**Background**
Amateur stargazers, families and travellers want pictures of the Moon, the Sun and nebulae without carrying or learning a full telescope. We need a pocket-sized motorised smart telescope: a camera telescope that aims itself, follows the sky and is worked from a phone. It is a middle-priced consumer product, so cost matters, but picture quality sells it.

**Goals**
- Packed, it measures at most 115 x 70 x 205 mm, with its main lens protected. It weighs at most 950 g.
- It turns all round without limit, and aims from the horizon to at least 20 degrees past overhead. It moves between any two targets within 12 s.
- It follows the sky at 15 arcsec/s and keeps stars as points in 15 s exposures.
- Its clear opening is at least 25 mm. The full Moon fills at least a third of the picture's height. It focuses itself from 6 m to the stars.
- A second, wide view helps to find targets.
- Without a hand on it, it takes dark reference frames and changes between natural colour and nebula light.
- It runs for 4 hours on a charge while following a target.

**Constraints**
- 30,000 a year.
- A hand may lean on the telescope's head with 100 N, downwards. A user who turns it by force must not damage it.
- It carries a removable solar filter of 20 g on its front.
- It is used outdoors in dew and dust, in air up to 40 °C.
- It stands on a table, or on any photo tripod with a 1/4-20 UNC screw (ISO 1222).
- It charges through USB-C and also works while plugged in.

**Design reasoning**

**What the brief asks of the mount**

Two loads size the structure. One is the 100 N hand on the head. The other is pointing: on a 1/2.8 inch, 1920 x 1080 sensor a pixel is about 2.9 µm, which behind a 150 mm lens is 4 arcsec. The motors themselves have little to do. The solar filter, 60 mm from the tilt axis, asks 0.02 x 9.81 x 0.06 = 0.012 N m. I allow 0.1 N m for tilt, to cover imbalance, seals and leads.

**A lens that fits the height**

The Moon spans 0.52 degrees, so a third of a 3.1 mm high sensor needs about 115 mm of focal length. A plain lens of that length, with its hood and sensor housing, makes a head of about 161 mm. Above the ledge that is 210 mm, against 205 allowed.

A telephoto pair is shorter: an 84 mm triplet and a -20 mm rear group. The sensor lies 15 mm behind the rear group, which magnifies 1.75 times: 84 x 1.75 = 147 mm. The head is then 135 mm long. The rear group moves to focus. From the stars to 6 m it needs about 1.8 mm, and it has 4.6.

**One arm, and a head that parks in it**

The head hangs on one arm. Lens down, it fills the notch of an L-shaped body, and the hollow ledge covers the lens with 1.2 mm to spare. No cap or folding leg is needed for that.

A fork would support both sides. Its second arm adds about 11 mm for bearing, frame, skins and gap, so the width becomes 111 of 115 mm, and there is another bore to align. One arm is enough if its bearings hold. Their centres are 10 mm apart and the hand presses 34 mm outside the nearer one, so that one carries 100 x 44 / 10 = 440 N. A 6702 bearing is rated at about 580 N static. The pan pair, 6704, sees 100 x 27 / 10 = 270 N, or 500 with the hand at the head's outer edge, of about 730 rated.

**The frame inside the skin**

Load-bearing plastic shells would save a part, but PC-ABS is some thirty times less stiff than aluminium. One die-cast A380 frame carries both axes, bored after casting; the 1.6 mm PC-ABS shells cover it and prop the ledge.

The upright is 2.5 mm thick, and a window for the pan wheel leaves two legs 2.3 mm wide. Flat legs would see about 780 MPa under the hand. Ribs make them 15.9 mm deep, and the stress falls to about 27 MPa, or 41 at that outer edge. A380 yields at about 160.

**Aiming to a fraction of a pixel**

Each axis has its own drive, of the same design. A 20 mm stepper turns a worm through a 12 to 24 tooth belt, and the worm turns a 100-tooth brass wheel: 200 to 1. A full step is 32 arcsec, and one of 128 microsteps is 0.25.

A spur train could be turned back when the current drops. The worm's lead angle of 3.8 degrees is below the 5.7 degrees of greased friction at 0.1, so it locks. A motor in line with the worm would save the belt, but worm, bearings and motor take 62 mm. At pan-drive height even a 70 mm deep pillow has only about 60 mm inside.

A spring at the worm's tail gives 2.2 N, which is about 5 N at the mesh, so both flanks stay in contact while tracking. The tail bearing slides 0.25 mm each way in an acetal guide.

At 3.7 V the motor gives about 10 mN m, of which the sprung mesh takes about 2. At 38 % efficiency, 8 x 200 x 0.38 leaves 0.6 N m; at full speed, with 7 mN m, it is 0.38. Tilt needs 0.1.

**When a hand turns it**

On a locked worm, 100 N at 60 mm would put 300 N on one tooth, over 400 MPa in brass. So each wheel sits between two cork washers under an 85 N wave spring. With a friction of 0.27 and a mean radius of 11 mm it slips at up to 2 x 0.27 x 85 x 11 = 505 N mm, or 0.5 N m. The plate under the spring isn't keyed to the shaft, so its half depends on the spring's grip too. The nut is tightened home on a sleeve whose length sets the spring, so nobody adjusts it.

The home magnets sit on the foot and the head, beyond the clutches. After a slip the axes can find home again. There are no encoders.

**Filters, focus and light leaks**

Two 10 mm steppers with M2 screws move the focus carriage and a slide with three places: dark, broadband and dual-band. Optical frame, slide and carriage are PBT-GF30. The carriage's lens seat, bush and fork are cut in one set-up, so that the lens stands square. Foam gaskets close the sensor and the front mask. Four magnets in the mask hold the solar filter.

**Power, heat and leads**

Two 18650 cells hold 25.9 Wh, of which I count 25. They stand in the arm in a flame-retardant tray. Vents would let dew in, so the processor's 1.5 W go through a silicone pad into an aluminium spreader and the frame.

The USB port, battery and boards all turn with the body, so no lead crosses the pan axis. Two micro-coaxial leads pass the hollow tilt hub, and stop lugs limit their twist. The antennas lie on a plastic shelf 6.5 mm above the frame's top.

**How it is made and put together**

At 30,000 a year moulds and dies pay. Skins, tray and pulleys are moulded. Foot, frame and side plate are die-cast. Shafts and worms are turned, brackets and spreader stamped, foams and cork die-cut. Motors, bearings, lenses and cells are bought.

Bearings go into the frame first, then the pan clutch, spindle and drive. The inner cover follows, then the side plate with its hub, and the tilt drive. The camera plugs pass the hub before the head is closed. Battery, spreader, boards, bottom cover, side panel and shells come next, and the foot last. To reach the battery, one takes off foot, shells, panel, boards and spreader.

**Check against the brief**

- Packed size: 100.4 x 60.7 x 183.6 mm, lens covered. The thicker arm makes it 106.4 mm wide, still within 115; open until the legs are worked out.
- Mass: 840 g, which leaves 950 - 840 = 110 g for the legs and the thicker arm; open until they are worked out.
- Aim: met on battery; with a cable in, pan keeps within one turn, against no limit, and a move can take 18 s against 12: both missed there. Without a cable pan is endless; tilt ends 45 degrees past overhead. Half a turn at 20 degrees/s takes 9 s.
- Stars as points: missed near overhead, elsewhere to be tested. The mount can't turn the picture about its middle. At 80 degrees up, from 45 degrees latitude, the sky turns by up to 0.25 degrees in 15 s, and a corner 1,100 pixels out trails by 5. Would the buyer take 15 / 5 = 3 s exposures there and shorter ones higher up, turned and added up, or pay for a sensor rotator, if one fits the head? A worm error of 5 µm in all drifts up to 2.8 arcsec in 15 s, under a pixel. Run-out of the belt pulleys and uneven microsteps add to that; they and any free play left in the pan mesh must be measured.
- Opening: met, 29.6 mm at the barrel's narrowest.
- Moon: met by thin-lens working, 1.33 of 3.1 mm.
- Focus: it uses 1.8 of 4.6 mm of travel; whether that lies in the right place depends on the lenses' principal planes and is to be tested.
- Wide view: met, about 45 degrees across against the main lens's 2.2. Two filters: met, 7 mm apart on a slide that moves 7 mm each way. Dark frames: the slide has a solid place for them, whose light-tightness is to be tested.
- Running time: 25 / 6.1 = 4.1 h with one camera on and a new, warm battery, only 2 % over 4 h. The 6.1 W is an estimate and must be measured; in the cold it is to be tested. With both on, at 6.5 W, it would be 3.8 h and miss. The controller therefore switches the wide camera off while following.
- Hand on the head: at the middle of the head, bearings and frame hold. The head's own shell, side plate and screws must still be worked out. At its outer edge, 50 mm from the pan axis, the nearer tilt bearing would carry 100 x 67 / 10 = 670 N, over its 580: missed there. The pair must stand 16 mm apart, for 100 x 73 / 16 = 456 N, in an arm 6 mm thicker. With the body across the foot, the hand presses 27 mm out and the pad ends at 24.5, so the telescope may rock until the casting's edge touches at 26. There 100 N mm stand against 214 from the weight. At the lens end of a level head, 60 mm out, 214 / (60 - 26) = 6 N already tips it: missed there. The foot needs fold-out legs, and the lines between their tips must pass outside the head at any aim; their size and weight must be worked out.
- Turning by force: the clutches slip at about 0.5 N m or less. At the tilt stops the lugs take the hand's full force; to be tested.
- Solar filter: torque met; the magnets' grip is to be tested.
- Dew, dust and phone link: to be tested.
- Heat: to be tested. I estimate the charger at 114 °C in 40 °C air, against a limit of 125. The charger cuts its current as it heats and stops at the cells' charging limit, so hot charging takes longer.
- Tripod: met, with 8 mm of 1/4-20 thread for a screw that enters about 5. Power while plugged in: met, 5 V x 2 A = 10 W against 6.5 W used. USB-C: to be tested with the thickest plugs. The standard allows 6.5 mm, and a recess 6.5 high would leave them no play. It is therefore 13 x 7, with 0.25 mm to spare above and below. A plugged-in cable turns with the body and can wind up. Plugged in, the controller therefore keeps pan within one turn, half a turn either way from where the cable went in; may pan then be limited so, and a move take 360 / 20 = 18 s?
- Cost: not costed.

The model that follows has neither the legs nor the tilt bearings 16 mm apart in their thicker arm. It can't be released before these are in and tested, the charging limits, USB recess, one-turn limit and the wide camera's switching off are tested too, and the buyer has settled the exposures near overhead, the one-turn limit and the 18 s moves.

design.py (build123d, millimetres) builds the pieces and their assembly, and ends with product, the parts list, where each made piece names the folder of its shop programs. Its other words: bodies: what moves as one, the first standing still; joins: how the copies of a body hold; joints: a tree, each at 0 in the pose drawn; stops: copies that meet at the end of a range; couples: gears, screws, belts and cables; springs: their two ends; cables: drawn only; order: each copy with the way it comes from, and how far; show: about six seconds of the product at work; yearly: how many are made in a year; spec: the ratings, loads, sizes and flows of such a product; drives: what moves each axis; tools: tool points with their payload; unit: two parts of one bought reducer or screw. Part 1 of 3:

FILE: design.py
import functools
import math

from build123d import *


# ---- The skin: parked, body and head are one pillow-shaped slab
HALF_W, HALF_D, HEIGHT, BODY_Z = 50.2, 30.35, 183.6, 7.5
ROWS = [(BODY_Z, 34.5, 12), (8.8, 39.7, 18), (12.4, 43.8, 23.3), (16, 45.9, 25.3), (24, 48.2, 27.3), (35, 49.4, 28.5), (58, 50.1, 29.7), (100, HALF_W, HALF_D),
        (122, 50, 30.2), (149, 49.3, 29.2), (160, 48.4, 28.1), (167, 47.1, 27.2), (171, 45.6, 26.4), (174.5, 43.6, 25.3), (178, 40, 23.6), (180.5, 35.5, 21.3),
        (182.2, 28, 17), (183.1, 18, 11), (HEIGHT, 5, 3)]  # height, half width, half depth
PLAN = [(1, 0), (0.996, 0.27), (0.982, 0.52), (0.952, 0.69), (0.882, 0.79), (0.76, 0.86), (0.55, 0.935), (0.28, 0.985), (0, 1)]  # a quarter of each section
WALL, SEAM, DRAFT = 1.6, 0.1, 1
ROOT_R, SCOOP_BLEND, GATE_FLAT, GATE_POCKET = 0.7, 0.25, 0.5, (29, 109)  # on mouldings: inside corners, the scoop's thin inner edge, room for two gates' vestiges
ARM_X, TILT_Z, ELEVATION, TILT_RANGE = -6, 116.5, 26, (-90, 135)
STOP_R, STOP_ANGLE, STOP_GAP, FELT_R, FELT_T = (13.9, 18), 18, 0.6, (19, 25), 1.2
LEDGE_R, LEDGE_FILLET, LEDGE_DRAFT, COVER_T = 68.7, 3, 0.7, 1.5
LEDGE_GAP = 0.7  # the least room between the ledge and the head's rear edge
SCOOP_Z, SCOOP_FLAT_R, SCOOP_R, SCOOP_RIM_Z, DISH_R = 13.8, 24.5, 35.5, 8.4, 33.5
PANEL_W, PANEL_Z, PANEL_CORNER, PANEL_LAP, PANEL_BACK, PANEL_RELIEF = 29.8, (16.1, 173.9), 4, 1.8, 2.9, (140, 163)
PANEL_TABS = [(-45.45, 52), (-45.95, 93), (-45.8, 112), (-45.3, 134)]
PANEL_PINS, PANEL_PIN_D = [(-11.5, 103), (11.5, 103)], 2
LEDGE_RIBS = [(4, 12), (21, 12), (35, 19)]  # x, and how near to the middle each reaches
BUTTON_Z, BUTTON_D, BUTTON_TRAVEL, RING_D, RING_GAP = 122.4, 19.4, 0.25, (24.2, 26.8), 40
USB_Z, USB_RECESS, USB_FLOOR_X, USB_BLEND = 25, (13, 7), -46.9, 0.4  # USB Type-C: the recess takes the plug's overmould
USB_SHELL, USB_MOUTH = (8.94, 3.26), (8.34, 2.56)  # USB Type-C receptacle
CHARGE_LIGHTS_Z = (65, 72, 79, 86)
FOOT_ROWS = [(0.4, 35, 26), (4.5, 34.1, 25.2), (7.3, 32.5, 24), (10, 30, 22)]  # height, half length, half depth
FOOT_DOME = [(20.5, 9.5), (26, 8.7), (40, 3.9)]
PAD_T, FOOT_T, FOOT_BLEND, NECK_R, NECK_Z, FOOT_SEAT_Z = 1, 2, 1.5, 20.5, 13.2, 3.5

# ---- The head, in its own frame: X is the tilt axis and Z the line of sight
HEAD_X, HEAD_R, HEAD_FILLET, HEAD_RIM, RIM_BLEND, STEP_BLEND = -5, 67.5, 3, 1.3, 0.8, 0.5
PLATE_T, PLATE_LIP_X = 2, -1.8
CORNER_SCREWS = [(25.2, 49.5), (-25.2, 53.8), (21, -54.5), (-21, -54.5)]
CORNER_SEAT_X, CORNER_BOSS_X = -3.5, -2
MOUTH = (1.7, 46.4, 25.9, 24.7, 18.3, 7)  # left, right, half heights at left, middle and right, radius of the right corners
OPENING = (5.5, 45.3, 22.9, 22, 16.3, 6)
MASK = (5.2, 45.8, 23, 22.2, 17, 6)
STEP_Z, BROW_Z, MASK_Z, MASK_T = 59.5, 57.6, (50, 57.2), 1.4
BROW_FALL, MASK_FLANGE_Z, GASKET_W, GASKET_T, GASKET_GAP = 0.01, 55.7, 1.9, 1, 0.7
BROW = Plane((25, 0, BROW_Z), (1, 0, -BROW_FALL), (BROW_FALL, 0, 1))  # its underside has draft
LENS_X, APERTURE, WIDE_AT, WIDE_D, WIDE_Z = 27, 30, (11.5, 17.7), 8, 54.5

# ---- Both axes, measured from the middle of the worm wheel
MODULE, WHEEL_TEETH, WHEEL_W, WEB_T, WHEEL_RECESS_D = 0.4, 100, 4, 2, 33
WORM_D, WORM_TIP_D, WORM_L, WORM_SHANK_D, JOURNAL_D = 6, 6.8, 12, 4.2, 3
LEAD_ANGLE = math.degrees(math.asin(MODULE / WORM_D))
LEAD = math.pi * MODULE / math.cos(math.radians(LEAD_ANGLE))
WHEEL_D = MODULE * WHEEL_TEETH / math.cos(math.radians(LEAD_ANGLE))
CENTRES = (WHEEL_D + WORM_D) / 2  # a spring keeps the worm on both flanks, and lets it follow the wheel's run-out
SEAT_D, SEAT_FLATS, SEAT_PITCH, SHAFT_END, THREAD_START, WHEEL_BORE = 12, 11, 0.75, 7, 2.8, 14
CLUTCH_D, FRICTION_T, CLUTCH_T, WAVE_T, NUT_D, NUT_H, NUT_PINS, NUT_PIN_D = 28, 0.5, 1, 1.2, 22, 3, 15.6, 1.5
WAVE_STRIP, CLUTCH_WAVE, PAN_WAVE, TILT_WAVE = 0.3, (14.5, 22, 3), (20.2, 23.8, 4), (15.2, 18.4, 3)  # bore, outside, waves
CLUTCH_FACE = WEB_T / 2 + FRICTION_T + CLUTCH_T
THRUST_T, BEARING_W, SPACER_L, SNAP_T, LIP_T, LAND = 1.5, 4, 6, 1, 1, 0.8
LIP_S = -CLUTCH_FACE - THRUST_T
BEARINGS_S = (LIP_S - BEARING_W, LIP_S - 2 * BEARING_W - SPACER_L)
MOUTH_S = BEARINGS_S[1] - SNAP_T - LAND
PAN_BEARING, TILT_BEARING = (20, 22.2, 24.8, 27), (15, 16.9, 19.2, 21)  # 6704 and 6702: bore, the rings' shoulders, outside
BOSS_WALL, SNAP_GROOVE, SEAT_PRESS, SPACER_SHORT = 2.5, 0.35, 0.01, 0.3
PAN_WHEEL_Z, TILT_WHEEL_X = 23.5, -23
TRIPOD_D, TRIPOD_PITCH, TRIPOD_DEPTH = 6.35, 1.27, 8  # tripod socket 1/4-20 UNC, ISO 1222
NOSE_D, NOSE_Z, FOOT_PCD = 9.5, 0.3, 15
HUB_BORE, FLANGE_D, FLANGE_S, HUB_PCD = 8, 37, (-23.5, -20.5), 32

# ---- The drive of each axis
MOTOR_AT, MOTOR_W, MOTOR_L, MOTOR_PILOT, MOTOR_HOLES, MOTOR_SHAFT, MOTOR_SHAFT_L = (35.2, 11.2), 20, 28, 15, 16, 4, 9  # NEMA 8 face
BRACKET_T, BRACKET_R, BRACKET_Z, BRACKET_X, CHEEKS_Y = 1.2, 1.2, -5, (29.5, 42), (13, 13 - MOTOR_L)
BRACKET_SCREWS, LOBE_R, WORM_PASS_D, MOTOR_CLEAR, MOTOR_SLOT = [(34.5, 6.5), (34.5, -8.5)], 5.2, 5.6, 2.3, 2.9
WORM_BEARING = (3, 4.3, 5.7, 7)  # F683 at the pulley, 683 at the tail
WORM_BEARING_W, WORM_FLANGE_D, WORM_FLANGE_T, WORM_SEAT_D, CLIP_D, CLIP_T, CLIP_PLAY = 3, 8.1, 0.8, 7.02, 2.3, 0.6, 0.05
GUIDE_Y, GUIDE_POCKET, GUIDE_WALL, GUIDE_EAR, GUIDE_SCREWS, FLOAT = CHEEKS_Y[1] - BRACKET_T, 3.2, 1.2, 2, [(25.8, -6.5), (20.3, 6.5)], 0.25
WORM_FRONT, WORM_REAR = CHEEKS_Y[0] + BRACKET_T + WORM_FLANGE_T, GUIDE_Y - GUIDE_POCKET
MESH_SPRING, THRUST_SPRING = (3, 0.3, 7), (4.2, 0.5, 5.8)  # outside, wire, fitted length
MESH_SPRING_X = (CENTRES + WORM_BEARING[3] / 2, CENTRES + WORM_BEARING[3] / 2 + MESH_SPRING[2])
MESH_SPRING_Y, THRUST_SPRING_Y = WORM_REAR + GUIDE_POCKET / 2, WORM_REAR + WORM_BEARING_W
PULLEY_END, FLAT_DEPTH, PULLEY_PRESS = 19.6, 0.5, 0.07
WORM_ENDS = (WORM_REAR - 0.6, PULLEY_END + 1.8)
BELT_PITCH, BELT_Y, BELT_W, BELT_T, PULLEY_TEETH = 2, 16.3, 3, 0.6, (12, 24)  # GT2
MOTOR_PULLEY_Y = (BELT_Y - 0.3, BELT_Y + BELT_W + 1)
PULLEY_D = [n * BELT_PITCH / math.pi - 0.51 for n in PULLEY_TEETH]

# ---- Frame, battery and boards
TAB_T, FRAME_T, FRAME_Y, FRAME_TOP = 1.6, 2.5, 21.5, 168
FRAME_X = ARM_X - COVER_T - TAB_T
FRAME_BACK, CREST_X, DECK_DRAFT = FRAME_X - FRAME_T, FRAME_X - FRAME_T / 2, 0.6
DECK_Z, DECK_X, TONGUE_Z, TONGUE_X, TONGUE_Y = (16.5, 20.7), (-27, 16.5), 15.5, 42, 12.4
WINDOW_Y, WINDOW_Z = 19.2, 38
COVER_SCREWS = [(y, z) for z in (62, 164) for y in (-21, 21)]
DISH_SCREWS = [(x, y) for x in (-4.5, 10) for y in (-19, 19)]
COVER_SEATS, DISH_SEATS = [(-21, 126), (21, 126)], [(-20, -9), (-20, 9)]  # screws that hold each cover before the shells go on
POSTS = [(y, z) for z in (46, 99) for y in (-21.4, 21.4)]
BATTERY, BATTERY_Z, FOAM_T, END_PAD_Y = (18.6, 37, 67), 27.8, 1.5, 13
TRAY_T, TRAY_SHELF_T, TRAY_Y, TRAY_LEDGE_Y, TRAY_TAPER = 1, 1.2, 19, 17.6, 3
BATTERY_X, TRAY_TIP = FRAME_BACK - TRAY_T - BATTERY[0] / 2, FRAME_BACK - BATTERY[0] - 0.5
TRAY_EDGE = [(x, TRAY_Y - (FRAME_BACK - x) * math.tan(math.radians(TRAY_TAPER))) for x in (FRAME_BACK, TRAY_TIP)]  # the mould's halves pass each other along the floor's edges
TRAY_Z = (BATTERY_Z - TRAY_SHELF_T, BATTERY_Z + BATTERY[2] + FOAM_T - 0.5 + TRAY_SHELF_T)  # the end pads are squeezed by 0.5
SPREADER_X, SPREADER_T, STANDOFF_D, STANDOFF_H, BOARD_T, BOARD_Y = -32.3, 1.2, 4.2, 4, 1.2, 18.5
BOARD_X = SPREADER_X - STANDOFF_H
POWER_Z, MAIN_Z, SHOULDER_Z, USB_TONGUE = (19, 60), (62, 109), 31, 7
POWER_SCREWS, MAIN_SCREWS = [(-14.5, 45), (14.5, 45), (0, 35)], [(-14.5, 94), (14.5, 94), (-5, 66)]
CHIP_Z, CHIP_W, CHIP_T, THERMAL_PAD_T = 89, 14, 1.4, 1.8
KEY_BOARD_X, KEY_BOARD_T, KEY_SEAT_X, KEY_SCREWS, SWITCH_H = -43.3, 1, -47.5, [(-11, 135.6), (11, 135.6), (0, 104)], 2.5
STEM_D, STEM_PAD_T, BUTTON_FLANGE = 4, 1, 1.3
BUTTON_FLAT_Z = BUTTON_Z + BUTTON_D / 2 + BUTTON_FLANGE - GATE_FLAT
STEM_X = KEY_BOARD_X - KEY_BOARD_T - SWITCH_H - STEM_PAD_T + 0.35  # the foam on the stem is squeezed by 0.35
COAX_PITCH, COAX_SIDE, COAX_W = 0.4, 1.5, 2.8  # Hirose DF36
HALL_T, HALL_REACH, PAN_HOME_R, TILT_HOME_R = 0.8, 5, 29, 23
ANTENNA, SHELF_Z, SHELF, SHELF_DRAFT = (16, 6, 0.3), 174.5, (26.5, 36, 1.5), 0.5
ANTENNAS = [(-20.5, 9, 90), (-18, -11, 0)]  # on the shelf, at right angles, and away from metal

# ---- Optics, measured from the line of sight
BARREL_D, BARREL_Z, OBJECTIVE_D, OBJECTIVE_Z, RETAINER_D, RETAINER_PITCH = 34, (35, 50), 31, (37.5, 47), 32, 0.5
SOCKET_R, SOCKET_Z, EAR_T, TUBE_END = 18.6, 44, 1.6, (-21, -19)
MASK_SCREWS = [(20.8 * math.cos(math.radians(a)), 20.8 * math.sin(math.radians(a))) for a in (50, 205, 310)]
WELLS, WELL_X, WELL_FLOOR = [(y * s, z) for y, z in ((21.3, 20), (18.4, -13)) for s in (1, -1)], 3.5, 1.5
RODS, ROD_D, ROD_L, ROD_Z, PILLARS = [(-8.5, -7.5), (8.5, 7.5)], 2, 20, -40.5, [(-9, 10), (9, -10)]
FOCUS_Z, FOCUS_TRAVEL, BUSH_Z, ROD_BOSS_Z, FOCUS_LENS_D, FOCUS_LENS_Z = -32, 4.6, (-35.7, -25.2), -22.5, 12, (-33.5, -29.5)
CARRIAGE_WEB, ROD_PLAY, LENS_PLAY = 1.5, 0.03, 0.04
FOCUS_SPRING = (5.3, 0.35, TUBE_END[0] - FOCUS_Z - CARRIAGE_WEB / 2)
CAMERA_Z, CAMERA_X, CAMERA_Y = (-42, -40), (-11.2, 12), 20
SLIDE, FILTER_PITCH, FILTER_GLASS, TONGUE_AT, SLIDE_COVER_T = (11, 23, 2), 7, (7.6, 5.6, 1.1), -3, 0.3
SLIDE_COVER_Z = CAMERA_Z[0] - SLIDE[2] - 0.2
SENSOR_BOARD_Z, SENSOR_SCREWS = -48.5, [(-8.8, 15.3), (-8.8, -15.3), (9.3, 0)]
SENSOR_GASKET, SENSOR_WINDOW = (13, 3), (6.6, 4.2)
UNIT_X, UNIT_D, UNIT_T, UNIT_NUT, UNIT_LEAD, UNIT_LENGTHS, BARRIER_Z = 10, 10, 0.5, 4, 0.4, (11, 19), 3.5
NUTS_AT = (5.2, UNIT_LENGTHS[1] / 2)  # both nuts run into their light barriers before a stop is met
FOCUS_UNIT = Plane((UNIT_X, RODS[0][1], FOCUS_Z + NUTS_AT[0]), (1, 0, 0), (0, 0, -1))
FILTER_UNIT = Plane((UNIT_X, TONGUE_AT + NUTS_AT[1], -45.7), (1, 0, 0), (0, -1, 0))
UNIT_BASE, UNIT_HOLES = -UNIT_D / 2 - UNIT_T, {length: [(3.7, 2.5), (-3.7, length - 2.5)] for length in UNIT_LENGTHS}
UNIT_SCREWS = [tuple(u.from_local_coords((0, y, z)))[1:] for u, length in zip((FOCUS_UNIT, FILTER_UNIT), UNIT_LENGTHS) for y, z in UNIT_HOLES[length]]
M2, M2_CLEAR, M2_SINK, PILOT, TAPPING_CLEAR = 2, 2.2, 4.5, 1.35, 1.9
MAGNET, SLIM_MAGNET = (4, 3), (3, 5)

BASE = (Align.CENTER, Align.CENTER, Align.MIN)
CUT, KEEP = Mode.SUBTRACT, Mode.INTERSECT


# ---------------------------------------------------------------- features
def tan(degrees):
    return math.tan(math.radians(degrees))


def polar(r, degrees):
    return r * math.cos(math.radians(degrees)), r * math.sin(math.radians(degrees))


def level(z):
    return Plane.XY.offset(z)


def across(x):
    return Plane.YZ.offset(x)


def facing(x):
    """A plane that looks at the side panel."""
    return Plane((x, 0, 0), (0, -1, 0), (-1, 0, 0))


def rect(x0, x1, y0, y1):
    return [(x0, y0), (x1, y0), (x1, y1), (x0, y1)]


def both_sides(half):
    """A whole outline from its right half."""
    return half + [(-x, y) for x, y in reversed(half)]


def outline(points, radius=0):
    with BuildSketch(mode=Mode.PRIVATE) as sketch:
        turn = sum(a[0] * b[1] - a[1] * b[0] for a, b in zip(points, points[1:] + points[:1]))
        Polygon(*(points if turn > 0 else points[::-1]), align=None)
        if radius:
            fillet(sketch.vertices(), radius)
    return sketch.sketch


def hull(circles):
    """The outline of a band drawn round circles (x, y, r), listed anticlockwise."""
    ways = [math.degrees(math.atan2(b[1] - a[1], b[0] - a[0]) - math.acos((a[2] - b[2]) / math.dist(a[:2], b[:2]))) for a, b in zip(circles, circles[1:] + circles[:1])]
    on = lambda c, way: Vector(c[:2]) + Vector(polar(c[2], way))
    with BuildSketch(mode=Mode.PRIVATE) as sketch:
        with BuildLine():
            for k, circle in enumerate(circles):
                first, last = ways[k - 1], ways[k - 1] + (ways[k] - ways[k - 1]) % 360
                ThreePointArc(on(circle, first), on(circle, (first + last) / 2), on(circle, last))
                Line(on(circle, last), on(circles[(k + 1) % len(circles)], last))
        make_face()
    return sketch.sketch


def pad(on, shape, height, draft=0, radius=0, mode=Mode.ADD):
    """Extrudes an outline from a plane, narrowing by the draft."""
    face = (on * (outline(shape, radius) if isinstance(shape, list) else shape)).face()
    way = on.z_dir * math.copysign(1, height)
    extrude(face if face.normal_at().dot(way) > 0 else -face, abs(height), taper=draft, mode=mode)


def pins(on, points, d, height, draft=0, mode=Mode.ADD):
    """Round bosses or holes that stand on a plane, narrowing by the draft."""
    with Locations(*[on * Pos(*p) * Rot(180 * (height < 0), 0, 0) for p in points]):
        if draft:
            Cone(d / 2, d / 2 - abs(height) * tan(draft), abs(height), align=BASE, mode=mode)
        else:
            Cylinder(d / 2, abs(height), align=BASE, mode=mode)


def holes(on, points, d, depth, draft=0):
    pins(on, points, d, depth, draft, CUT)


def sunk_holes(on, points, depth):
    """Countersunk holes for M2, ISO 10642."""
    holes(on, points, M2_CLEAR, depth)
    holes(on, points, M2_SINK, math.copysign((M2_SINK - M2) / 2, depth), 45)


def turn(profile, mode=Mode.ADD, at=Plane.XY):
    """Revolves a profile of (radius, height) about the plane's normal."""
    face = Plane(at.origin, at.x_dir, -at.y_dir) * outline(profile)
    revolve(face.face(), Axis(at.origin, at.z_dir), mode=mode)


def round_roots(casting, on, radius=0.6):
    """Blends the bosses and ribs that stand on a wall."""
    wall = casting.faces().filter_by(on).filter_by(lambda face: on.contains(face.center())).sort_by(SortBy.AREA)[-1]
    fillet([edge for wire in wall.inner_wires() for edge in wire.edges()], radius)


def ring_profile(bore, d, length, edge=0.2):
    r, big = bore / 2, d / 2
    return [(r + edge, 0), (big - edge, 0), (big, edge), (big, length - edge), (big - edge, length), (r + edge, length), (r, length - edge), (r, edge)]


def turned(profile):
    with BuildPart(mode=Mode.PRIVATE) as piece:
        turn(profile)
    return piece.part


def washer(bore, d, thickness):
    return turned(rect(bore / 2, d / 2, 0, thickness))


def coil(d, wire, length):
    return washer(d - 2 * wire, d, length)


# ---------------------------------------------------------------- the skin
def even(rows, count):
    """Rows at even steps, on curves that pass through the given ones and never overshoot them."""
    steps = [math.dist(a[:2], b[:2]) for a, b in zip(rows, rows[1:])]
    rates = [[(v - u) / h for u, v in zip(a, b)] for a, b, h in zip(rows, rows[1:], steps)]
    slopes = [rates[0], *([2 * p * q / (p + q) if p * q > 0 else 0 for p, q in zip(a, b)] for a, b in zip(rates, rates[1:])), rates[-1]]
    out = []
    for i in range(count):
        s, k = i * sum(steps) / (count - 1), 0
        while k < len(steps) - 1 and s > steps[k]:
            s, k = s - steps[k], k + 1
        t, h = s / steps[k], steps[k]
        out.append([(1 + 2 * t) * (1 - t) ** 2 * a + t * (1 - t) ** 2 * h * p + t * t * (3 - 2 * t) * b + t * t * (t - 1) * h * q for a, b, p, q in zip(rows[k], rows[k + 1], slopes[k], slopes[k + 1])])
    return out


def skin_rows(inset):
    mid = (HEIGHT + BODY_Z) / 2
    return [(mid + (z - mid) * (1 - inset / (HEIGHT - mid)), a * (1 - inset / HALF_W), b * (1 - inset / HALF_D)) for z, a, b in even(ROWS, 44)]


def section(plan, a, b, z, ways, x0=0, lean=(0, 0)):
    """A smooth line through a plan of unit size, a wide and b deep. It leans along x, and both ways along y, for draft."""
    run = [0]
    for p, q in zip(plan, plan[1:]):
        run.append(run[-1] + math.hypot((q[0] - p[0]) * HALF_W, (q[1] - p[1]) * HALF_D))
    tangents = [Vector(x * a / HALF_W, y * b / HALF_D, lean[0] * x * a / HALF_W) for x, y in ways]
    return Edge.make_spline([Vector(x0 + x * a, y * b, z + lean[0] * x * a + lean[1] * abs(y) * b) for x, y in plan], tangents, parameters=run, scale=False)


def closed_section(quarter, a, b, z, fall=0):
    side = quarter[::-1] + [(x, -y) for x, y in quarter[1:]]
    plan = side + [(-x, y) for x, y in side[-2::-1]]
    return Wire([section(plan, a, b, z, [(1, 0), (1, 0)], lean=(0, -fall))])


@functools.cache
def pillow(inset=0):
    """The parked slab, or the room that lies so far inside it."""
    rows = skin_rows(inset)
    falls = [tan(DRAFT) * (k / len(rows)) ** 2 for k in range(len(rows) - 1)] + [0]  # the top falls away from the seam
    return Solid.make_loft([closed_section(PLAN, a, b, z, fall) for (z, a, b), fall in zip(rows, falls)])


@functools.cache
def head_skin(inset=0):
    """The head's share of the slab. It widens towards the arm, so that it leaves its mould."""
    start = HEAD_X - 2 - inset
    side = [((x * HALF_W - HEAD_X + 2) / (HALF_W - HEAD_X + 2), y) for x, y in PLAN[:-1]] + [(0.1, 1), (0, 1.003)]
    plan = side[::-1] + [(x, -y) for x, y in side[1:]]
    wires = []
    for z, a, b in skin_rows(inset):
        if z > TILT_Z - HEAD_R - 10:
            line = section(plan, a - start, b, TILT_Z - z, [(1, -tan(0.8)), (-1, -tan(0.8))], start, (tan(0.8), 0))
            wires.append(Wire([line, Edge.make_line(line @ 1, line @ 0)]))
    return Solid.make_loft(wires)


def swept_room(x, radius, corner, draft, side):
    """All beyond the plane x that lies within a radius of the tilt axis on one side of it (-1 below, 1 ahead), with a rounded corner."""
    reach, far = 64, 75
    with BuildPart(mode=Mode.PRIVATE) as room:
        with BuildSketch() as profile:
            Polygon((x, 0), (reach, 0), (reach, radius + (reach - x) * tan(draft)), (x, radius), align=None)
            fillet(profile.vertices().group_by(Axis.X)[0].sort_by(Axis.Y)[-1], corner)
        revolve(axis=Axis((0, 0, 0), (side, 0, 0)), revolution_arc=180)
        pad(across(x), rect(-radius / 2 - 5, radius / 2 + 5, 0, -side * far), reach - x)
    return room.part


@functools.cache
def notch(depth=0):
    """The room that the head swings in."""
    return Pos(0, 0, TILT_Z) * swept_room(ARM_X - depth, LEDGE_R + depth, LEDGE_FILLET + depth, LEDGE_DRAFT, -1)


def scoop_line(r):
    return SCOOP_Z - (r - SCOOP_FLAT_R) * (SCOOP_Z - SCOOP_RIM_Z) / (SCOOP_R - SCOOP_FLAT_R)


def scoop():
    """The room that the foot turns in."""
    return turned([(0, 0), (SCOOP_R + 0.5, 0), (SCOOP_R, SCOOP_RIM_Z), (SCOOP_FLAT_R, SCOOP_Z), (0, SCOOP_Z)])


def panel_room(grow):
    with BuildPart(mode=Mode.PRIVATE) as room:
        pad(across(-HALF_W - 1), rect(-PANEL_W / 2 - grow, PANEL_W / 2 + grow, PANEL_Z[0] - grow, PANEL_Z[1] + grow), 18, -DRAFT, PANEL_CORNER + grow)
    return room.part


# ---------------------------------------------------------------- body
@functools.cache
def shell_half():
    with BuildPart(mode=Mode.PRIVATE) as tabs:  # each has a tapered tip that finds its gap
        for y, z in COVER_SCREWS[::2]:
            pad(Plane.XZ.offset(31), rect(FRAME_X - 0.1, ARM_X, z - 3.2, z + 3.2), -34 - y, 0.7)
            pad(Plane.XZ.offset(-3 - y), rect(FRAME_X + 0.06, ARM_X - COVER_T, z - 3, z + 3), -1.2, 17)
        for x, y in DISH_SCREWS[::2]:
            pad(Plane.XZ.offset(27), rect(x - 3, x + 3, SCOOP_Z, DECK_Z[0] + 0.08), -29.6 - y, 0.7)
            pad(Plane.XZ.offset(-2.6 - y), rect(x - 2.8, x + 2.8, SCOOP_Z + COVER_T, DECK_Z[0] - 0.05), -0.5, 20)
        pad(across(ARM_X - COVER_T), rect(-35, 0, WINDOW_Z, HEIGHT), 3, mode=CUT)
        pad(level(SCOOP_Z + COVER_T), rect(-20, 20, -35, 0), -3, mode=CUT)
        for x, z in PANEL_TABS:  # the panel's rim lies between these and the wall
            pad(Plane.XZ.offset(26), rect(x, x + 1.7, z - 4, z + 4), -10.1, 0.7)
            pad(Plane.XZ.offset(15.9), rect(x + 0.13, x + 1.57, z - 3.8, z + 3.8), -0.5, 30)
        add(pillow(WALL / 2), mode=KEEP)
    with BuildPart(mode=Mode.PRIVATE) as ribs:  # they carry the ledge
        for x, reach in LEDGE_RIBS:
            tip = TILT_Z - math.sqrt((LEDGE_R + COVER_T) ** 2 - reach ** 2) - 3
            pad(Plane.XZ.offset(30), rect(x - 0.65, x + 0.65, 30, 56), reach - 30, 0.6)
            pad(across(x - 1), [(0, 29), (0, tip), (-reach, tip), (-31, tip - 0.6 * (31 - reach)), (-31, 29)], 2, mode=CUT)
        add(notch(COVER_T + 0.05), mode=CUT)
        add(pillow(WALL / 2), mode=KEEP)
    with BuildPart(mode=Mode.PRIVATE) as half:
        pad(Plane.XZ, rect(-60, 60, 0, 190), 40)
        add(pillow(), mode=KEEP)
        add(pillow(WALL), mode=CUT)
        add(notch(), mode=CUT)
        add(scoop(), mode=CUT)
        fillet(Wire.combine(half.edges(Select.NEW).filter_by(GeomType.BSPLINE)).sort_by(SortBy.LENGTH)[0].edges(), SCOOP_BLEND)
        add(panel_room(SEAM), mode=CUT)
        add(tabs.part)
        add(ribs.part)
        holes(across(FRAME_X), COVER_SCREWS[::2], M2_CLEAR, TAB_T)
        holes(level(SCOOP_Z + COVER_T), DISH_SCREWS[::2], M2_CLEAR, DECK_Z[0] - SCOOP_Z - COVER_T)
    return half.part


def make_front_shell():
    """Four tongues reach into the rear shell and keep the seam flush. One of them carries the end of the ledge."""
    ribs = [rect(x, x + 1.2, 179, 185) for x in (-14, -27)] + [rect(46, 52, z, z + 1.2) for z in (34, 44.3)]
    with BuildPart(mode=Mode.PRIVATE) as roots:
        for rib in ribs:
            pad(Plane.XZ, rib, 23, -0.7)
        add(pillow(WALL / 2), mode=KEEP)
    with BuildPart(mode=Mode.PRIVATE) as tips:
        for rib in ribs:
            pad(Plane.XZ, rib, -2.5, 2)
        add(pillow(WALL + SEAM), mode=KEEP)
    with BuildPart() as shell:
        add(shell_half())
        add(roots.part)
        add(tips.part)
    return shell.part


def make_rear_shell():
    y, z = GATE_POCKET
    with BuildPart() as shell:
        add(shell_half())
        mirror(about=Plane.XZ, mode=Mode.REPLACE)
        # behind the head, a pocket takes the vestige of the inner cover's gate
        pad(Plane.XZ.offset(-y), rect(FRAME_X + 1, ARM_X + 2, z - 2, z + 2), 1, -20, mode=CUT)
    return shell.part


def make_inner_cover():
    """The arm's inner face and the hollow ledge. A shelf holds the antennas away from the frame and the head."""
    back, (reach, width, thickness) = across(ARM_X - COVER_T), SHELF
    with BuildPart() as cover:
        add(notch(COVER_T))
        add(notch(), mode=CUT)
        add(pillow(WALL + SEAM), mode=KEEP)
        pad(back, rect(-width / 2, width / 2, SHELF_Z - thickness, SHELF_Z), -reach, SHELF_DRAFT)
        round_roots(cover, back, ROOT_R)
        holes(across(ARM_X), [(0, TILT_Z)], 2 * (STOP_R[1] + STOP_GAP), -COVER_T)
        # it stands on the frame on two bosses and two ribs
        pins(back, COVER_SEATS, 5.2, -TAB_T, DRAFT)
        for _, z in COVER_SCREWS[::2]:
            pad(back, rect(-6, 6, z - 0.5, z + 0.5), -TAB_T, DRAFT)
        sunk_holes(across(ARM_X), COVER_SCREWS + COVER_SEATS, -COVER_T - TAB_T)
    return cover.part


DISH_TOP = [(PAN_BEARING[3] / 2 + BOSS_WALL + 0.3, SCOOP_Z + COVER_T), (SCOOP_FLAT_R + 0.4, SCOOP_Z + COVER_T), (DISH_R, scoop_line(DISH_R) + COVER_T + 0.2)]


def make_bottom_cover():
    with BuildPart() as dish:
        turn(DISH_TOP + [(DISH_R, scoop_line(DISH_R)), (SCOOP_FLAT_R, SCOOP_Z), (DISH_TOP[0][0], SCOOP_Z)])
        add(pillow(WALL + SEAM), mode=KEEP)
        # it stands on the frame on two bosses and two ribs
        pins(level(DISH_TOP[0][1]), DISH_SEATS, 4.6, DECK_Z[0] - DISH_TOP[0][1], DRAFT)
        for _, y in DISH_SCREWS[:2]:
            pad(level(DISH_TOP[0][1]), rect(2.2, 3.2, y - 2, y + 2), DECK_Z[0] - DISH_TOP[0][1], DRAFT)
        sunk_holes(level(SCOOP_Z), DISH_SCREWS + DISH_SEATS, DECK_Z[0] - SCOOP_Z)
    return dish.part


def ring_sector(grow):
    with BuildSketch(mode=Mode.PRIVATE) as sector:
        with Locations((0, BUTTON_Z)):
            Circle(RING_D[1] / 2 + grow)
            Circle(RING_D[0] / 2 - grow, mode=CUT)
            half = RING_D[1] * tan(RING_GAP / 2)
            Polygon((0, -3 * grow), (-half, -RING_D[1] - 3 * grow), (half, -RING_D[1] - 3 * grow), align=None, mode=CUT)
    return sector.sketch


def make_side_panel():
    """Smoked, so that the charge lights show through. Two pins hold it on the main board until the shells close over its rim."""
    seat_d, key = RING_D[1] + 2.6, [(0, BUTTON_Z)]
    with BuildPart(mode=Mode.PRIVATE) as rebate:
        add(panel_room(PANEL_LAP + 1))
        add(panel_room(0), mode=CUT)
        add(pillow(WALL + 0.05), mode=CUT)
    with BuildPart(mode=Mode.PRIVATE) as hollow:
        add(panel_room(-1.3))
        pad(across(-56), rect(-20, 20, *PANEL_RELIEF), 24)  # room for the tilt motor
        add(pillow(WALL + 0.05), mode=KEEP)
    with BuildPart(mode=Mode.PRIVATE) as bosses:
        pins(across(KEY_SEAT_X), key, seat_d - 0.4, -3)
        pins(across(KEY_BOARD_X - KEY_BOARD_T), KEY_SCREWS, 3.6, -6, -DRAFT)
        pins(across(BOARD_X), PANEL_PINS, PANEL_PIN_D + 0.07, -14, -0.5)
        pins(across(BOARD_X), PANEL_PINS, PANEL_PIN_D + 0.07, 0.8, 25)
        for y, z in PANEL_PINS:
            pad(across(BOARD_X - BOARD_T), rect(y - 0.55, y + 0.55, z - 2.4, z + 2.4), -13, -0.5)
        pad(across(USB_FLOOR_X + 1.1), rect(-7.5, 7.5, USB_Z - 4.5, USB_Z + 4.5), -3, radius=3)
        add(pillow(WALL / 2), mode=KEEP)
    with BuildPart() as panel:
        add(panel_room(PANEL_LAP))
        add(pillow(), mode=KEEP)
        add(pillow(PANEL_BACK), mode=CUT)
        add(rebate.part, mode=CUT)
        add(hollow.part, mode=CUT)
        holes(across(KEY_SEAT_X), key, seat_d, 3, -DRAFT)
        add(bosses.part)
        holes(across(KEY_SEAT_X), key, BUTTON_D + 0.4, -4)
        pad(across(KEY_SEAT_X), ring_sector(SEAM), -4, mode=CUT)
        holes(across(KEY_BOARD_X - KEY_BOARD_T), KEY_SCREWS, PILOT, -4)
        (w, h), (sw, sh) = USB_RECESS, USB_SHELL
        pad(across(USB_FLOOR_X), rect(-w / 2, w / 2, USB_Z - h / 2, USB_Z + h / 2), -3, radius=2, mode=CUT)
        fillet(panel.faces().sort_by(SortBy.AREA)[-1].inner_wires().sort_by(Axis.Z)[0].edges(), USB_BLEND)
        pad(across(USB_FLOOR_X), rect(-sw / 2 - 0.3, sw / 2 + 0.3, USB_Z - sh / 2 - 0.3, USB_Z + sh / 2 + 0.3), 2, radius=1.5, mode=CUT)
    return panel.part


def make_light_ring():
    """A light guide over the green lamps; a notch in its flange keeps the button from turning."""
    with BuildPart() as ring:
        pad(across(KEY_SEAT_X), ring_sector(0), -4)
        add(pillow(), mode=KEEP)
        turn(rect(BUTTON_D / 2 + 1.6, RING_D[1] / 2 + 1.1, 0, 1.3), at=Plane((KEY_SEAT_X, 0, BUTTON_Z), (0, 1, 0), (1, 0, 0)))
        pad(across(KEY_SEAT_X), rect(-1.2, 1.2, BUTTON_Z - BUTTON_D / 2 - 2.9, BUTTON_Z), 1.3, mode=CUT)
    return ring.part


def make_button():
    r, stem = BUTTON_D / 2, STEM_X - KEY_SEAT_X
    with BuildPart() as button:
        turn([(0, -4), (r, -4), (r, 0), (r + BUTTON_FLANGE, 0), (r + BUTTON_FLANGE, 1.1), (r - 1.2, 1.1), (r - 1.3, -1), (STEM_D / 2 + 0.1, -1), (STEM_D / 2, stem), (0, stem)], at=Plane((KEY_SEAT_X, 0, BUTTON_Z), (0, 1, 0), (1, 0, 0)))
        add(pillow(), mode=KEEP)
        pad(across(KEY_SEAT_X), rect(-1, 1, BUTTON_Z - r - 2.6, BUTTON_Z - r), 1.1)
        pad(across(KEY_SEAT_X), rect(-r, r, BUTTON_FLAT_Z, BUTTON_FLAT_Z + 1), 2, mode=CUT)  # keeps the gate off the light ring
    return button.part


def make_button_pad():
    """It holds the button out, and takes up the tolerances between button and switch"""
    with BuildPart() as disc:
        Cylinder(STEM_D / 2, STEM_PAD_T, align=BASE)
    return disc.part


# ---------------------------------------------------------------- foot
FOOT_PLAN = [(math.cos(math.radians(a)) ** (2 / 3), math.sin(math.radians(a)) ** (2 / 3)) for a in (0, 7, 22, 45, 68, 83)] + [(0, 1)]
FOOT_SCREWS = [polar(FOOT_PCD / 2, a) for a in (0, 120, 240)]


def foot_body(inset):
    with BuildPart(mode=Mode.PRIVATE) as dome:
        with BuildSketch(Plane.XZ):
            with BuildLine():
                arc = ThreePointArc(*[(r, z - inset) for r, z in FOOT_DOME])
                Polyline(arc @ 1, (FOOT_DOME[2][0], FOOT_ROWS[0][0] - inset), (0, FOOT_ROWS[0][0] - inset), (0, FOOT_DOME[0][1] - inset), arc @ 0)
            make_face()
        revolve(axis=Axis.Z)
        rows = [(-2, FOOT_ROWS[0][1] + 0.5, FOOT_ROWS[0][2] + 0.5)] + FOOT_ROWS
        add(Solid.make_loft([closed_section(FOOT_PLAN, a - inset * 1.1, b - inset * 1.1, z) for z, a, b in rows]), mode=KEEP)
    return dome.part


def pad_outline(grow=0):
    return Face(closed_section(FOOT_PLAN, FOOT_ROWS[0][1] - 1.5 + grow, FOOT_ROWS[0][2] - 1.5 + grow, 0))


@functools.cache
def foot_casting():
    well = NECK_R - FOOT_T
    with BuildPart(mode=Mode.PRIVATE) as room:
        add(foot_body(FOOT_T))
        pins(level(-2), [(0, 0)], 2 * NECK_R - 0.8, 12, -3, CUT)
        pins(level(2), [(-PAN_HOME_R, 0)], 7.4, 8, -3, CUT)
        for x0, x1 in ((-36, -PAN_HOME_R), (-PAN_HOME_R, -well), (well, 36)):
            pad(level(9), rect(x0, x1, -1.1, 1.1), -7, 3, mode=CUT)
    with BuildPart(mode=Mode.PRIVATE) as foot:
        add(foot_body(0))
        fillet(foot.faces().filter_by(GeomType.REVOLUTION)[0].outer_wire().edges().filter_by(GeomType.BSPLINE), FOOT_BLEND)
        add(room.part, mode=CUT)
        extrude(pad_outline(0.2), PAD_T, dir=(0, 0, 1), mode=CUT)
        turn([(0, 8), (NECK_R + 0.2, 8), (NECK_R, NECK_Z - 0.4), (NECK_R - 0.4, NECK_Z), (0, NECK_Z)])
        floor = PAD_T + FOOT_T
        turn([(0, FOOT_SEAT_Z), (11, FOOT_SEAT_Z), (11.5, floor), (well - 1.2, floor), (well - 0.3, floor + 0.9), (well + 0.2, NECK_Z), (0, NECK_Z)], CUT)
        holes(level(2), [(-PAN_HOME_R, 0)], 4.35, 3, 3)
    return foot.part


def make_foot():
    with BuildPart() as foot:
        add(foot_casting())
        holes(level(PAD_T), [(0, 0)], NOSE_D + 0.1, FOOT_SEAT_Z)
        sunk_holes(level(PAD_T), FOOT_SCREWS, FOOT_SEAT_Z)
    return foot.part


def make_foot_pad():
    with BuildPart() as sheet:
        extrude(pad_outline(), PAD_T, dir=(0, 0, 1))
        holes(Plane.XY, [(0, 0)], FOOT_PCD + M2_SINK + 1, PAD_T)  # leaves the foot's screws free
    return sheet.part


# ---------------------------------------------------------------- frame
PAN = Plane((0, 0, PAN_WHEEL_Z), (1, 0, 0), (0, 0, 1))
TILT = Plane((TILT_WHEEL_X, 0, TILT_Z), (0, 0, 1), (-1, 0, 0))
PAN_HALL = Plane((-PAN_HOME_R, -HALL_REACH / 2, DECK_Z[0]), (0, 1, 0), (0, 0, -1))
TILT_HALL = Plane((FRAME_BACK, -HALL_REACH, TILT_Z + TILT_HOME_R), (0, 1, 0), (-1, 0, 0))
POST_THREAD, PAD_THREAD, COVER_THREAD = 7, 6, 4.4


def stop_lug(elevation, inner, z=0):
    """A lug with radial flanks, about the tilt axis at height z."""
    corners = [polar(r, 180 - elevation + side * STOP_ANGLE / 2) for r, side in ((inner, -1), (STOP_R[1], -1), (STOP_R[1], 1), (inner, 1))]
    return [(y, z + up) for y, up in corners]


def seat_profile(bearing):
    """One bore for both bearings, with a lip at its end and a groove for the snap ring."""
    r, lip, groove = (bearing[3] - SEAT_PRESS) / 2, bearing[2] / 2, BEARINGS_S[1] - SNAP_T
    return [(0, MOUTH_S), (r + 0.3, MOUTH_S), (r, MOUTH_S + 0.3), (r, groove), (r + SNAP_GROOVE, groove), (r + SNAP_GROOVE, BEARINGS_S[1]), (r, BEARINGS_S[1]), (r, LIP_S), (lip, LIP_S), (lip, LIP_S + 2), (0, LIP_S + 2)]


def cored_profile(bearing):
    r, lip = bearing[3] / 2 - 0.4, bearing[2] / 2 - 0.4
    return [(0, MOUTH_S), (r, MOUTH_S), (r - 0.4, LIP_S - 0.3), (lip, LIP_S - 0.3), (lip - 0.1, LIP_S + 2), (0, LIP_S + 2)]


@functools.cache
def frame_casting():
    (back, front), (under, top), boss = DECK_X, DECK_Z, [b[3] + 2 * BOSS_WALL for b in (PAN_BEARING, TILT_BEARING)]
    seat, edge, eaves = PAN_WHEEL_Z + BRACKET_Z, FRAME_Y + 0.3, top - 40 * tan(DECK_DRAFT)
    with BuildPart(mode=Mode.PRIVATE) as frame:
        # deck with a notch for the worm's pulley, pan boss, and the tongue that carries the pan drive
        pad(level(top), [(front, -edge), (front, 14), (front - 3.5, 15), (front - 3.5, edge), (back, edge), (back, 9), (back - 5, 7), (back - 5, -7), (back, -9), (back, -edge)], under - top, 2, 2)
        pad(level(seat), rect(front - 3, front + 0.2, -TONGUE_Y - 0.6, TONGUE_Y + 0.6), top - seat, 3)
        pins(level(top), [(0, 0)], boss[0] + 0.3, PAN_WHEEL_Z + MOUTH_S - top, DRAFT)
        pad(Plane.XZ.offset(-30), [(CREST_X, top), (CREST_X + 40, eaves), (CREST_X + 40, top + 2), (CREST_X - 40, top + 2), (CREST_X - 40, eaves)], 60, mode=CUT)
        pad(level(seat), rect(front - 5, TONGUE_X, -TONGUE_Y, TONGUE_Y), TONGUE_Z - seat, 2, 2)
        # upright, with a window for the pan wheel
        pad(across(FRAME_X), both_sides([(WINDOW_Y, WINDOW_Z - 3), (WINDOW_Y, top - 0.6), (FRAME_Y, top - 0.6), (FRAME_Y, FRAME_TOP - 3), (FRAME_Y - 3, FRAME_TOP)])[:10] + [(3 - WINDOW_Y, WINDOW_Z), (WINDOW_Y - 3, WINDOW_Z)], -FRAME_T)
        pins(across(FRAME_X), COVER_SCREWS + COVER_SEATS, 5.4, -6.5, 1.5)
        pins(across(FRAME_X), POSTS, 5.4, SPREADER_X - FRAME_X, DRAFT)
        for side in (1, -1):  # ribs and ledges round the battery's tray
            pad(across(FRAME_BACK), rect(side * WINDOW_Y, side * FRAME_Y, top - 1, POSTS[2][1]), back + 2 - FRAME_BACK, DRAFT)
            for z in (TRAY_Z[0] - 1.9, TRAY_Z[1] + 0.1):
                pad(across(FRAME_BACK), rect(side * TRAY_LEDGE_Y, side * (FRAME_Y - 1), z, z + 1.9), back + 2.5 - FRAME_BACK, DRAFT)
        # tilt boss and the pads of the tilt drive
        pins(across(FRAME_X), [(0, TILT_Z)], boss[1] + 0.2, TILT_WHEEL_X - MOUTH_S - FRAME_X, 1.5)
        pins(across(FRAME_BACK), [(0, TILT_Z)], boss[1] + 0.2, TILT_WHEEL_X - LIP_S - LIP_T - FRAME_BACK, 1.5)
        root = TILT.offset(TILT_WHEEL_X - FRAME_BACK)
        rise = BRACKET_Z - TILT_WHEEL_X + FRAME_BACK
        pins(root, BRACKET_SCREWS, 6.2, rise, 2)
        pad(root, rect(BRACKET_X[0] + 0.2, BRACKET_X[0] + 2.6, -TONGUE_Y, TONGUE_Y - 1), rise, 2)
        for x in (FRAME_X, FRAME_BACK):
            round_roots(frame, across(x))
        # two lugs end the head's travel, so that a hand can't wind up its leads
        for elevation in (TILT_RANGE[0] - STOP_ANGLE, TILT_RANGE[1] + STOP_ANGLE):
            pad(across(FRAME_X), stop_lug(elevation, boss[1] / 2 - 1, TILT_Z), HEAD_X - STOP_GAP - FRAME_X, DRAFT)
        for axis, bearing in ((PAN, PAN_BEARING), (TILT, TILT_BEARING)):
            turn(cored_profile(bearing), CUT, axis)
    return frame.part


def make_frame():
    with BuildPart() as frame:
        add(frame_casting())
        for axis, bearing in ((PAN, PAN_BEARING), (TILT, TILT_BEARING)):
            turn(seat_profile(bearing), CUT, axis)
        holes(across(FRAME_X), COVER_SCREWS + COVER_SEATS, M2, -COVER_THREAD)
        holes(across(SPREADER_X), POSTS, M2, POST_THREAD)
        holes(level(DECK_Z[0]), DISH_SCREWS + DISH_SEATS, M2, 4.5)
        holes(PAN.offset(BRACKET_Z), BRACKET_SCREWS, M2, -4)
        holes(TILT.offset(BRACKET_Z), BRACKET_SCREWS, M2, -PAD_THREAD)
        for hall in (PAN_HALL, TILT_HALL):
            holes(hall, [(0, 0)], M2, -4.5)
    return frame.part


# ---------------------------------------------------------------- shafts and clutches
FLATS_S, RING_EDGE, NUT_EDGE = -CLUTCH_FACE, 0.15, 0.3

def shaft_end(bearing):
    """From the bearings' shoulder, past the clutch plate's, to the threaded end."""
    r, seat = bearing[0] / 2, SEAT_D / 2
    return [(bearing[1] / 2, BEARINGS_S[1]), (r, BEARINGS_S[1]), (r, FLATS_S - 0.3), (r - 0.3, FLATS_S), (seat, FLATS_S), (seat, SHAFT_END - 0.5), (seat - 0.5, SHAFT_END)]


def cut_flats():
    for side in (1, -1):
        pad(level(FLATS_S), rect(-SEAT_D, SEAT_D, side * SEAT_FLATS / 2, side * SEAT_D), SHAFT_END + 4, mode=CUT)


NOSE_S, COLLAR_S = NOSE_Z - PAN_WHEEL_Z, FOOT_SEAT_Z - PAN_WHEEL_Z
SPINDLE_PROFILE = [(NOSE_D / 2 - 0.4, NOSE_S), (NOSE_D / 2, NOSE_S + 0.4), (NOSE_D / 2, COLLAR_S), (PAN_BEARING[1] / 2 - 0.2, COLLAR_S), (PAN_BEARING[1] / 2, COLLAR_S + 0.2)] + shaft_end(PAN_BEARING)
HUB_PROFILE = [(FLANGE_D / 2 - 0.3, FLANGE_S[0]), (FLANGE_D / 2, FLANGE_S[0] + 0.3), (FLANGE_D / 2, FLANGE_S[1] - 0.3), (FLANGE_D / 2 - 0.3, FLANGE_S[1]), (TILT_BEARING[1] / 2, FLANGE_S[1])] + shaft_end(TILT_BEARING)
HUB_SCREWS = [polar(HUB_PCD / 2, a) for a in (45, 135, 225, 315)]
TRIPOD_CORE, SOCKET_DRILLED = 5.1, TRIPOD_DEPTH + 3.5


def make_pan_spindle():
    with BuildPart() as spindle:
        turn([(0, NOSE_S)] + SPINDLE_PROFILE + [(0, SHAFT_END)])
        cut_flats()
        holes(level(NOSE_S), [(0, 0)], TRIPOD_D, TRIPOD_DEPTH + 1)
        holes(level(NOSE_S), [(0, 0)], TRIPOD_CORE, SOCKET_DRILLED)
        holes(level(COLLAR_S), FOOT_SCREWS, M2, 6)
    return spindle.part


def make_tilt_hub():
    """Hollow, for the head's leads."""
    r = HUB_BORE / 2
    with BuildPart() as hub:
        turn([(r, FLANGE_S[0] + 0.6), (r + 0.6, FLANGE_S[0])] + HUB_PROFILE + [(r + 0.6, SHAFT_END), (r, SHAFT_END - 0.6)])
        cut_flats()
        holes(level(FLANGE_S[0]), HUB_SCREWS, M2, FLANGE_S[1] - FLANGE_S[0])
    return hub.part


# The inner spacers are short enough never to go solid, so that each preload washer presses through the balls
RINGS = {"Pan inner spacer": (PAN_BEARING[0] + 0.1, PAN_BEARING[1], SPACER_L - SPACER_SHORT), "Pan outer spacer": (PAN_BEARING[2], PAN_BEARING[3] - 0.1, SPACER_L),
         "Tilt inner spacer": (TILT_BEARING[0] + 0.1, TILT_BEARING[1], SPACER_L - SPACER_SHORT), "Tilt outer spacer": (TILT_BEARING[2], TILT_BEARING[3] - 0.1, SPACER_L),
         "Clutch sleeve": (SEAT_D + 0.05, WHEEL_BORE - 0.04, 2 * CLUTCH_FACE - CLUTCH_T + WAVE_T)}  # the wheel rides on it, and its length sets the clutch's spring


def make_ring(name):
    with BuildPart() as ring:
        turn(ring_profile(*RINGS[name], RING_EDGE))
    return ring.part


def make_clutch_plate():
    """Keyed to the shaft's flats, and clamped without play between its shoulder and the sleeve."""
    with BuildPart() as plate:
        with BuildSketch():
            Circle(CLUTCH_D / 2)
            with BuildSketch(mode=CUT):
                Circle(SEAT_D / 2 + 0.2)
                Rectangle(CLUTCH_D, SEAT_FLATS + 0.2, mode=KEEP)
        extrude(amount=CLUTCH_T)
    return plate.part


def make_pressure_plate():
    with BuildPart() as plate:
        turn(rect(WHEEL_BORE / 2 + 0.1, CLUTCH_D / 2, 0, CLUTCH_T))
    return plate.part


def make_friction_washer():
    with BuildPart() as disc:
        turn(rect(WHEEL_BORE / 2 + 0.25, CLUTCH_D / 2, 0, FRICTION_T))
    return disc.part


def make_clutch_nut():
    """It is tightened home on the sleeve, with a pin socket that passes the frame's upright."""
    with BuildPart() as nut:
        turn(ring_profile(SEAT_D, NUT_D, NUT_H, NUT_EDGE))
        holes(Plane.XY, [(NUT_PINS / 2, 0), (-NUT_PINS / 2, 0)], NUT_PIN_D, NUT_H)
    return nut.part


def gear_outline(turned_by):
    pitch = WHEEL_D / 2
    base, pressure = pitch * math.cos(math.radians(20)), math.radians(20)
    half = lambda r: math.degrees(LEAD / 2 / WHEEL_D + math.tan(pressure) - pressure - math.tan(a := math.acos(base / r)) + a)
    radii = (pitch - 1.25 * MODULE, pitch, pitch + MODULE)
    with BuildSketch(mode=Mode.PRIVATE) as teeth:
        with BuildLine():
            for k in range(WHEEL_TEETH):
                mid = turned_by + (k + 0.5) * 360 / WHEEL_TEETH
                rise, fall = [polar(r, mid - half(r)) for r in radii], [polar(r, mid + half(r)) for r in radii[::-1]]
                ThreePointArc(*rise)
                Line(rise[-1], fall[0])
                ThreePointArc(*fall)
                Line(fall[-1], polar(radii[0], mid + 360 / WHEEL_TEETH - half(radii[0])))
        make_face()
    return teeth.sketch


def make_worm_wheel():
    twist = math.degrees(WHEEL_W * tan(LEAD_ANGLE) / WHEEL_D)
    with BuildPart() as wheel:
        loft([(level(side * WHEEL_W / 2) * gear_outline(side * twist)).face() for side in (-1, 1)], ruled=True)
        for side in (1, -1):
            holes(level(side * WEB_T / 2), [(0, 0)], WHEEL_RECESS_D - 2, side * (WHEEL_W - WEB_T) / 2, -45)
        holes(level(-WEB_T), [(0, 0)], WHEEL_BORE, WHEEL_W)
    return wheel.part


# ---------------------------------------------------------------- drives
WORM_ROOT_D = WORM_D - 2.5 * MODULE
WORM_SHOULDERS = (THRUST_SPRING_Y + THRUST_SPRING[2], WORM_FRONT - WORM_BEARING_W)
WORM_RAMP = (WORM_TIP_D - WORM_SHANK_D) / 2


def worm_end(end, shoulder):
    side, r = math.copysign(1, end), JOURNAL_D / 2
    return [(r - 0.3, end), (r, end - side * 0.3), (r, shoulder), (WORM_SHANK_D / 2, shoulder), (WORM_SHANK_D / 2, side * WORM_L / 2), (WORM_TIP_D / 2, side * (WORM_L / 2 - WORM_RAMP))]


def make_worm():
    width = lambda r: LEAD / 4 + (r - WORM_D / 2) * tan(20)
    low, high = WORM_ROOT_D / 2, WORM_TIP_D / 2 + 0.1
    groove = Plane.XZ * outline([(low, -width(low)), (high, -width(high)), (high, width(high)), (low, width(low))])
    one_turn = Solid.sweep(groove.face(), Wire([Edge.make_helix(LEAD, LEAD, WORM_D / 2)]), is_frenet=True)
    with BuildPart() as worm:
        turn([(0, WORM_ENDS[0])] + worm_end(WORM_ENDS[0], WORM_SHOULDERS[0]) + worm_end(WORM_ENDS[1], WORM_SHOULDERS[1])[::-1] + [(0, WORM_ENDS[1])], at=Plane((0, 0, 0), (0, 1, 0), (0, 0, 1)))
        for k in range(-5, 5):
            add(Pos(0, 0, k * LEAD) * one_turn, mode=CUT)
        turn(rect(CLIP_D / 2, JOURNAL_D, PULLEY_END, PULLEY_END + CLIP_T + CLIP_PLAY), CUT)
        pad(level(WORM_FRONT + 0.6), rect(JOURNAL_D / 2 - FLAT_DEPTH, JOURNAL_D, -JOURNAL_D, JOURNAL_D), 7, mode=CUT)
    return worm.part


BEND_TOP, GUIDE = BRACKET_Z + BRACKET_T + BRACKET_R, Plane.XZ.offset(-GUIDE_Y)
MOTOR_SCREWS = [(MOTOR_AT[0] + s * MOTOR_HOLES / 2, MOTOR_AT[1] - s * MOTOR_HOLES / 2) for s in (1, -1)]


def motor_slot():
    with BuildSketch(mode=Mode.PRIVATE) as sketch:
        with Locations(MOTOR_SCREWS[1]):
            SlotOverall(MOTOR_SLOT, MOTOR_CLEAR, rotation=45)
    return sketch.sketch


def cheek(front):
    """A cheek of the bracket. The front one is a fork that the motor slides into; the rear one holds its tail and the worm's guide.

    The motor swings about its lower screw to tighten the belt: its two upper screws stand in slots.
    """
    (x0, x1), (mx, mz), tail = BRACKET_X, MOTOR_AT, MOTOR_SCREWS[1]
    low, slot = BEND_TOP + 0.6, MOTOR_PILOT / 2 + 0.1
    stem = [(CENTRES, low), (x0, low), (x0, BEND_TOP), (x1, BEND_TOP)]
    with BuildSketch(mode=Mode.PRIVATE) as sketch:
        if front:
            add(outline(stem + [(x1, mz - 10.8), (mx + 9, mz - 10.4), (mx + 10.35, mz - 9), (mx + 10.35, mz - 1.7), (mx + 9.7, mz - 1), (mx - 1, mz + 9.7), (mx - 2, mz + 10.6), (mx - 9.2, mz + 10.6), (mx - 11, mz + 9), (CENTRES - 2, 4)]))
            add(hull([(mx - 0.1, mz - 0.1, slot), (mx + 9, mz + 9, slot)]), mode=CUT)
            with Locations(MOTOR_SCREWS[0]):
                Circle(MOTOR_CLEAR / 2, mode=CUT)
        else:
            add(outline(stem + [(x1, 3), (CENTRES, 3)]))
            add(hull([(x1 - 3, 3, 3), (*tail, 2.8), (*GUIDE_SCREWS[1], 2.6), (CENTRES, 1, 2)]))
            add(hull([(*GUIDE_SCREWS[0], 2.4), (CENTRES, 0, 4)]))
        add(motor_slot(), mode=CUT)
        with Locations((CENTRES, 0)):
            Circle(LOBE_R)
            Circle((WORM_SEAT_D if front else WORM_PASS_D) / 2, mode=CUT)
    return sketch.sketch


def bracket_base():
    """On its slots the bracket is set so that the worm's tail floats in the middle of its guide."""
    with BuildSketch(mode=Mode.PRIVATE) as sketch:
        add(outline(rect(*BRACKET_X, CHEEKS_Y[1] + BRACKET_R, CHEEKS_Y[0] - BRACKET_R)))
        with Locations(*BRACKET_SCREWS):
            SlotOverall(3.4, M2_CLEAR + 0.1, mode=CUT)
    return sketch.sketch


def make_drive_bracket():
    with BuildPart() as bracket:
        pad(level(BRACKET_Z), bracket_base(), BRACKET_T)
        for y, side in zip(CHEEKS_Y, (1, -1)):
            pad(Plane.XZ.offset(-y), cheek(side > 0), -side * BRACKET_T)
            with BuildSketch(across(BRACKET_X[0])):
                with Locations((y - side * BRACKET_R, BEND_TOP)):
                    Circle(BRACKET_R + BRACKET_T)
                    Circle(BRACKET_R, mode=CUT)
                    Rectangle(5, 5, align=(Align.MIN if side > 0 else Align.MAX, Align.MAX), mode=KEEP)
            extrude(amount=BRACKET_X[1] - BRACKET_X[0])
        holes(GUIDE, GUIDE_SCREWS, M2, -BRACKET_T)
    return bracket.part


def guide_pocket(grow=0):
    """A slot for the tail bearing, and a channel for the mesh spring."""
    r, channel = WORM_BEARING[3] / 2 + 0.03 + grow, MESH_SPRING[0] / 2 + 0.1 + grow
    with BuildSketch(mode=Mode.PRIVATE) as sketch:
        add(hull([(CENTRES - FLOAT, 0, r), (CENTRES + FLOAT, 0, r)]))
        add(outline(rect(CENTRES, MESH_SPRING_X[1] + grow, -channel, channel), grow))
    return sketch.sketch


def make_worm_guide():
    """The worm's tail bearing slides in it, towards the wheel and away from it only. The mesh spring lies behind the bearing, and the slot's end keeps the teeth from jumping."""
    depth = GUIDE_POCKET + GUIDE_WALL
    with BuildPart() as guide:
        pad(GUIDE, guide_pocket(GUIDE_WALL), depth, DRAFT)
        pad(GUIDE, hull([(*p, 2.2) for p in GUIDE_SCREWS]), GUIDE_EAR, DRAFT)
        pad(GUIDE, guide_pocket(), GUIDE_POCKET, mode=CUT)
        holes(GUIDE, [(CENTRES, 0)], WORM_PASS_D, depth)
        holes(GUIDE, GUIDE_SCREWS, M2_CLEAR, GUIDE_EAR)
    return guide.part


def d_shape(d):
    with BuildSketch(mode=Mode.PRIVATE) as sketch:
        Circle(d / 2)
        add(outline(rect(d / 2 - FLAT_DEPTH, d, -d, d)), mode=CUT)
    return sketch.sketch


def pulley_teeth(k):
    with BuildSketch(mode=Mode.PRIVATE) as sketch:
        Circle(PULLEY_D[k] / 2)
        with PolarLocations(PULLEY_D[k] / 2 - 0.2, PULLEY_TEETH[k]):
            Circle(0.56, mode=CUT)
    return sketch.sketch


def make_motor_pulley():
    """Its flange keeps the belt from outside."""
    with BuildPart() as pulley:
        pad(level(MOTOR_PULLEY_Y[0]), pulley_teeth(0), BELT_W + 0.4)
        pins(level(MOTOR_PULLEY_Y[1]), [(0, 0)], PULLEY_D[0] + 1.8, -0.9)
        pad(level(MOTOR_PULLEY_Y[0]), d_shape(MOTOR_SHAFT - PULLEY_PRESS), 5, mode=CUT)
    return pulley.part
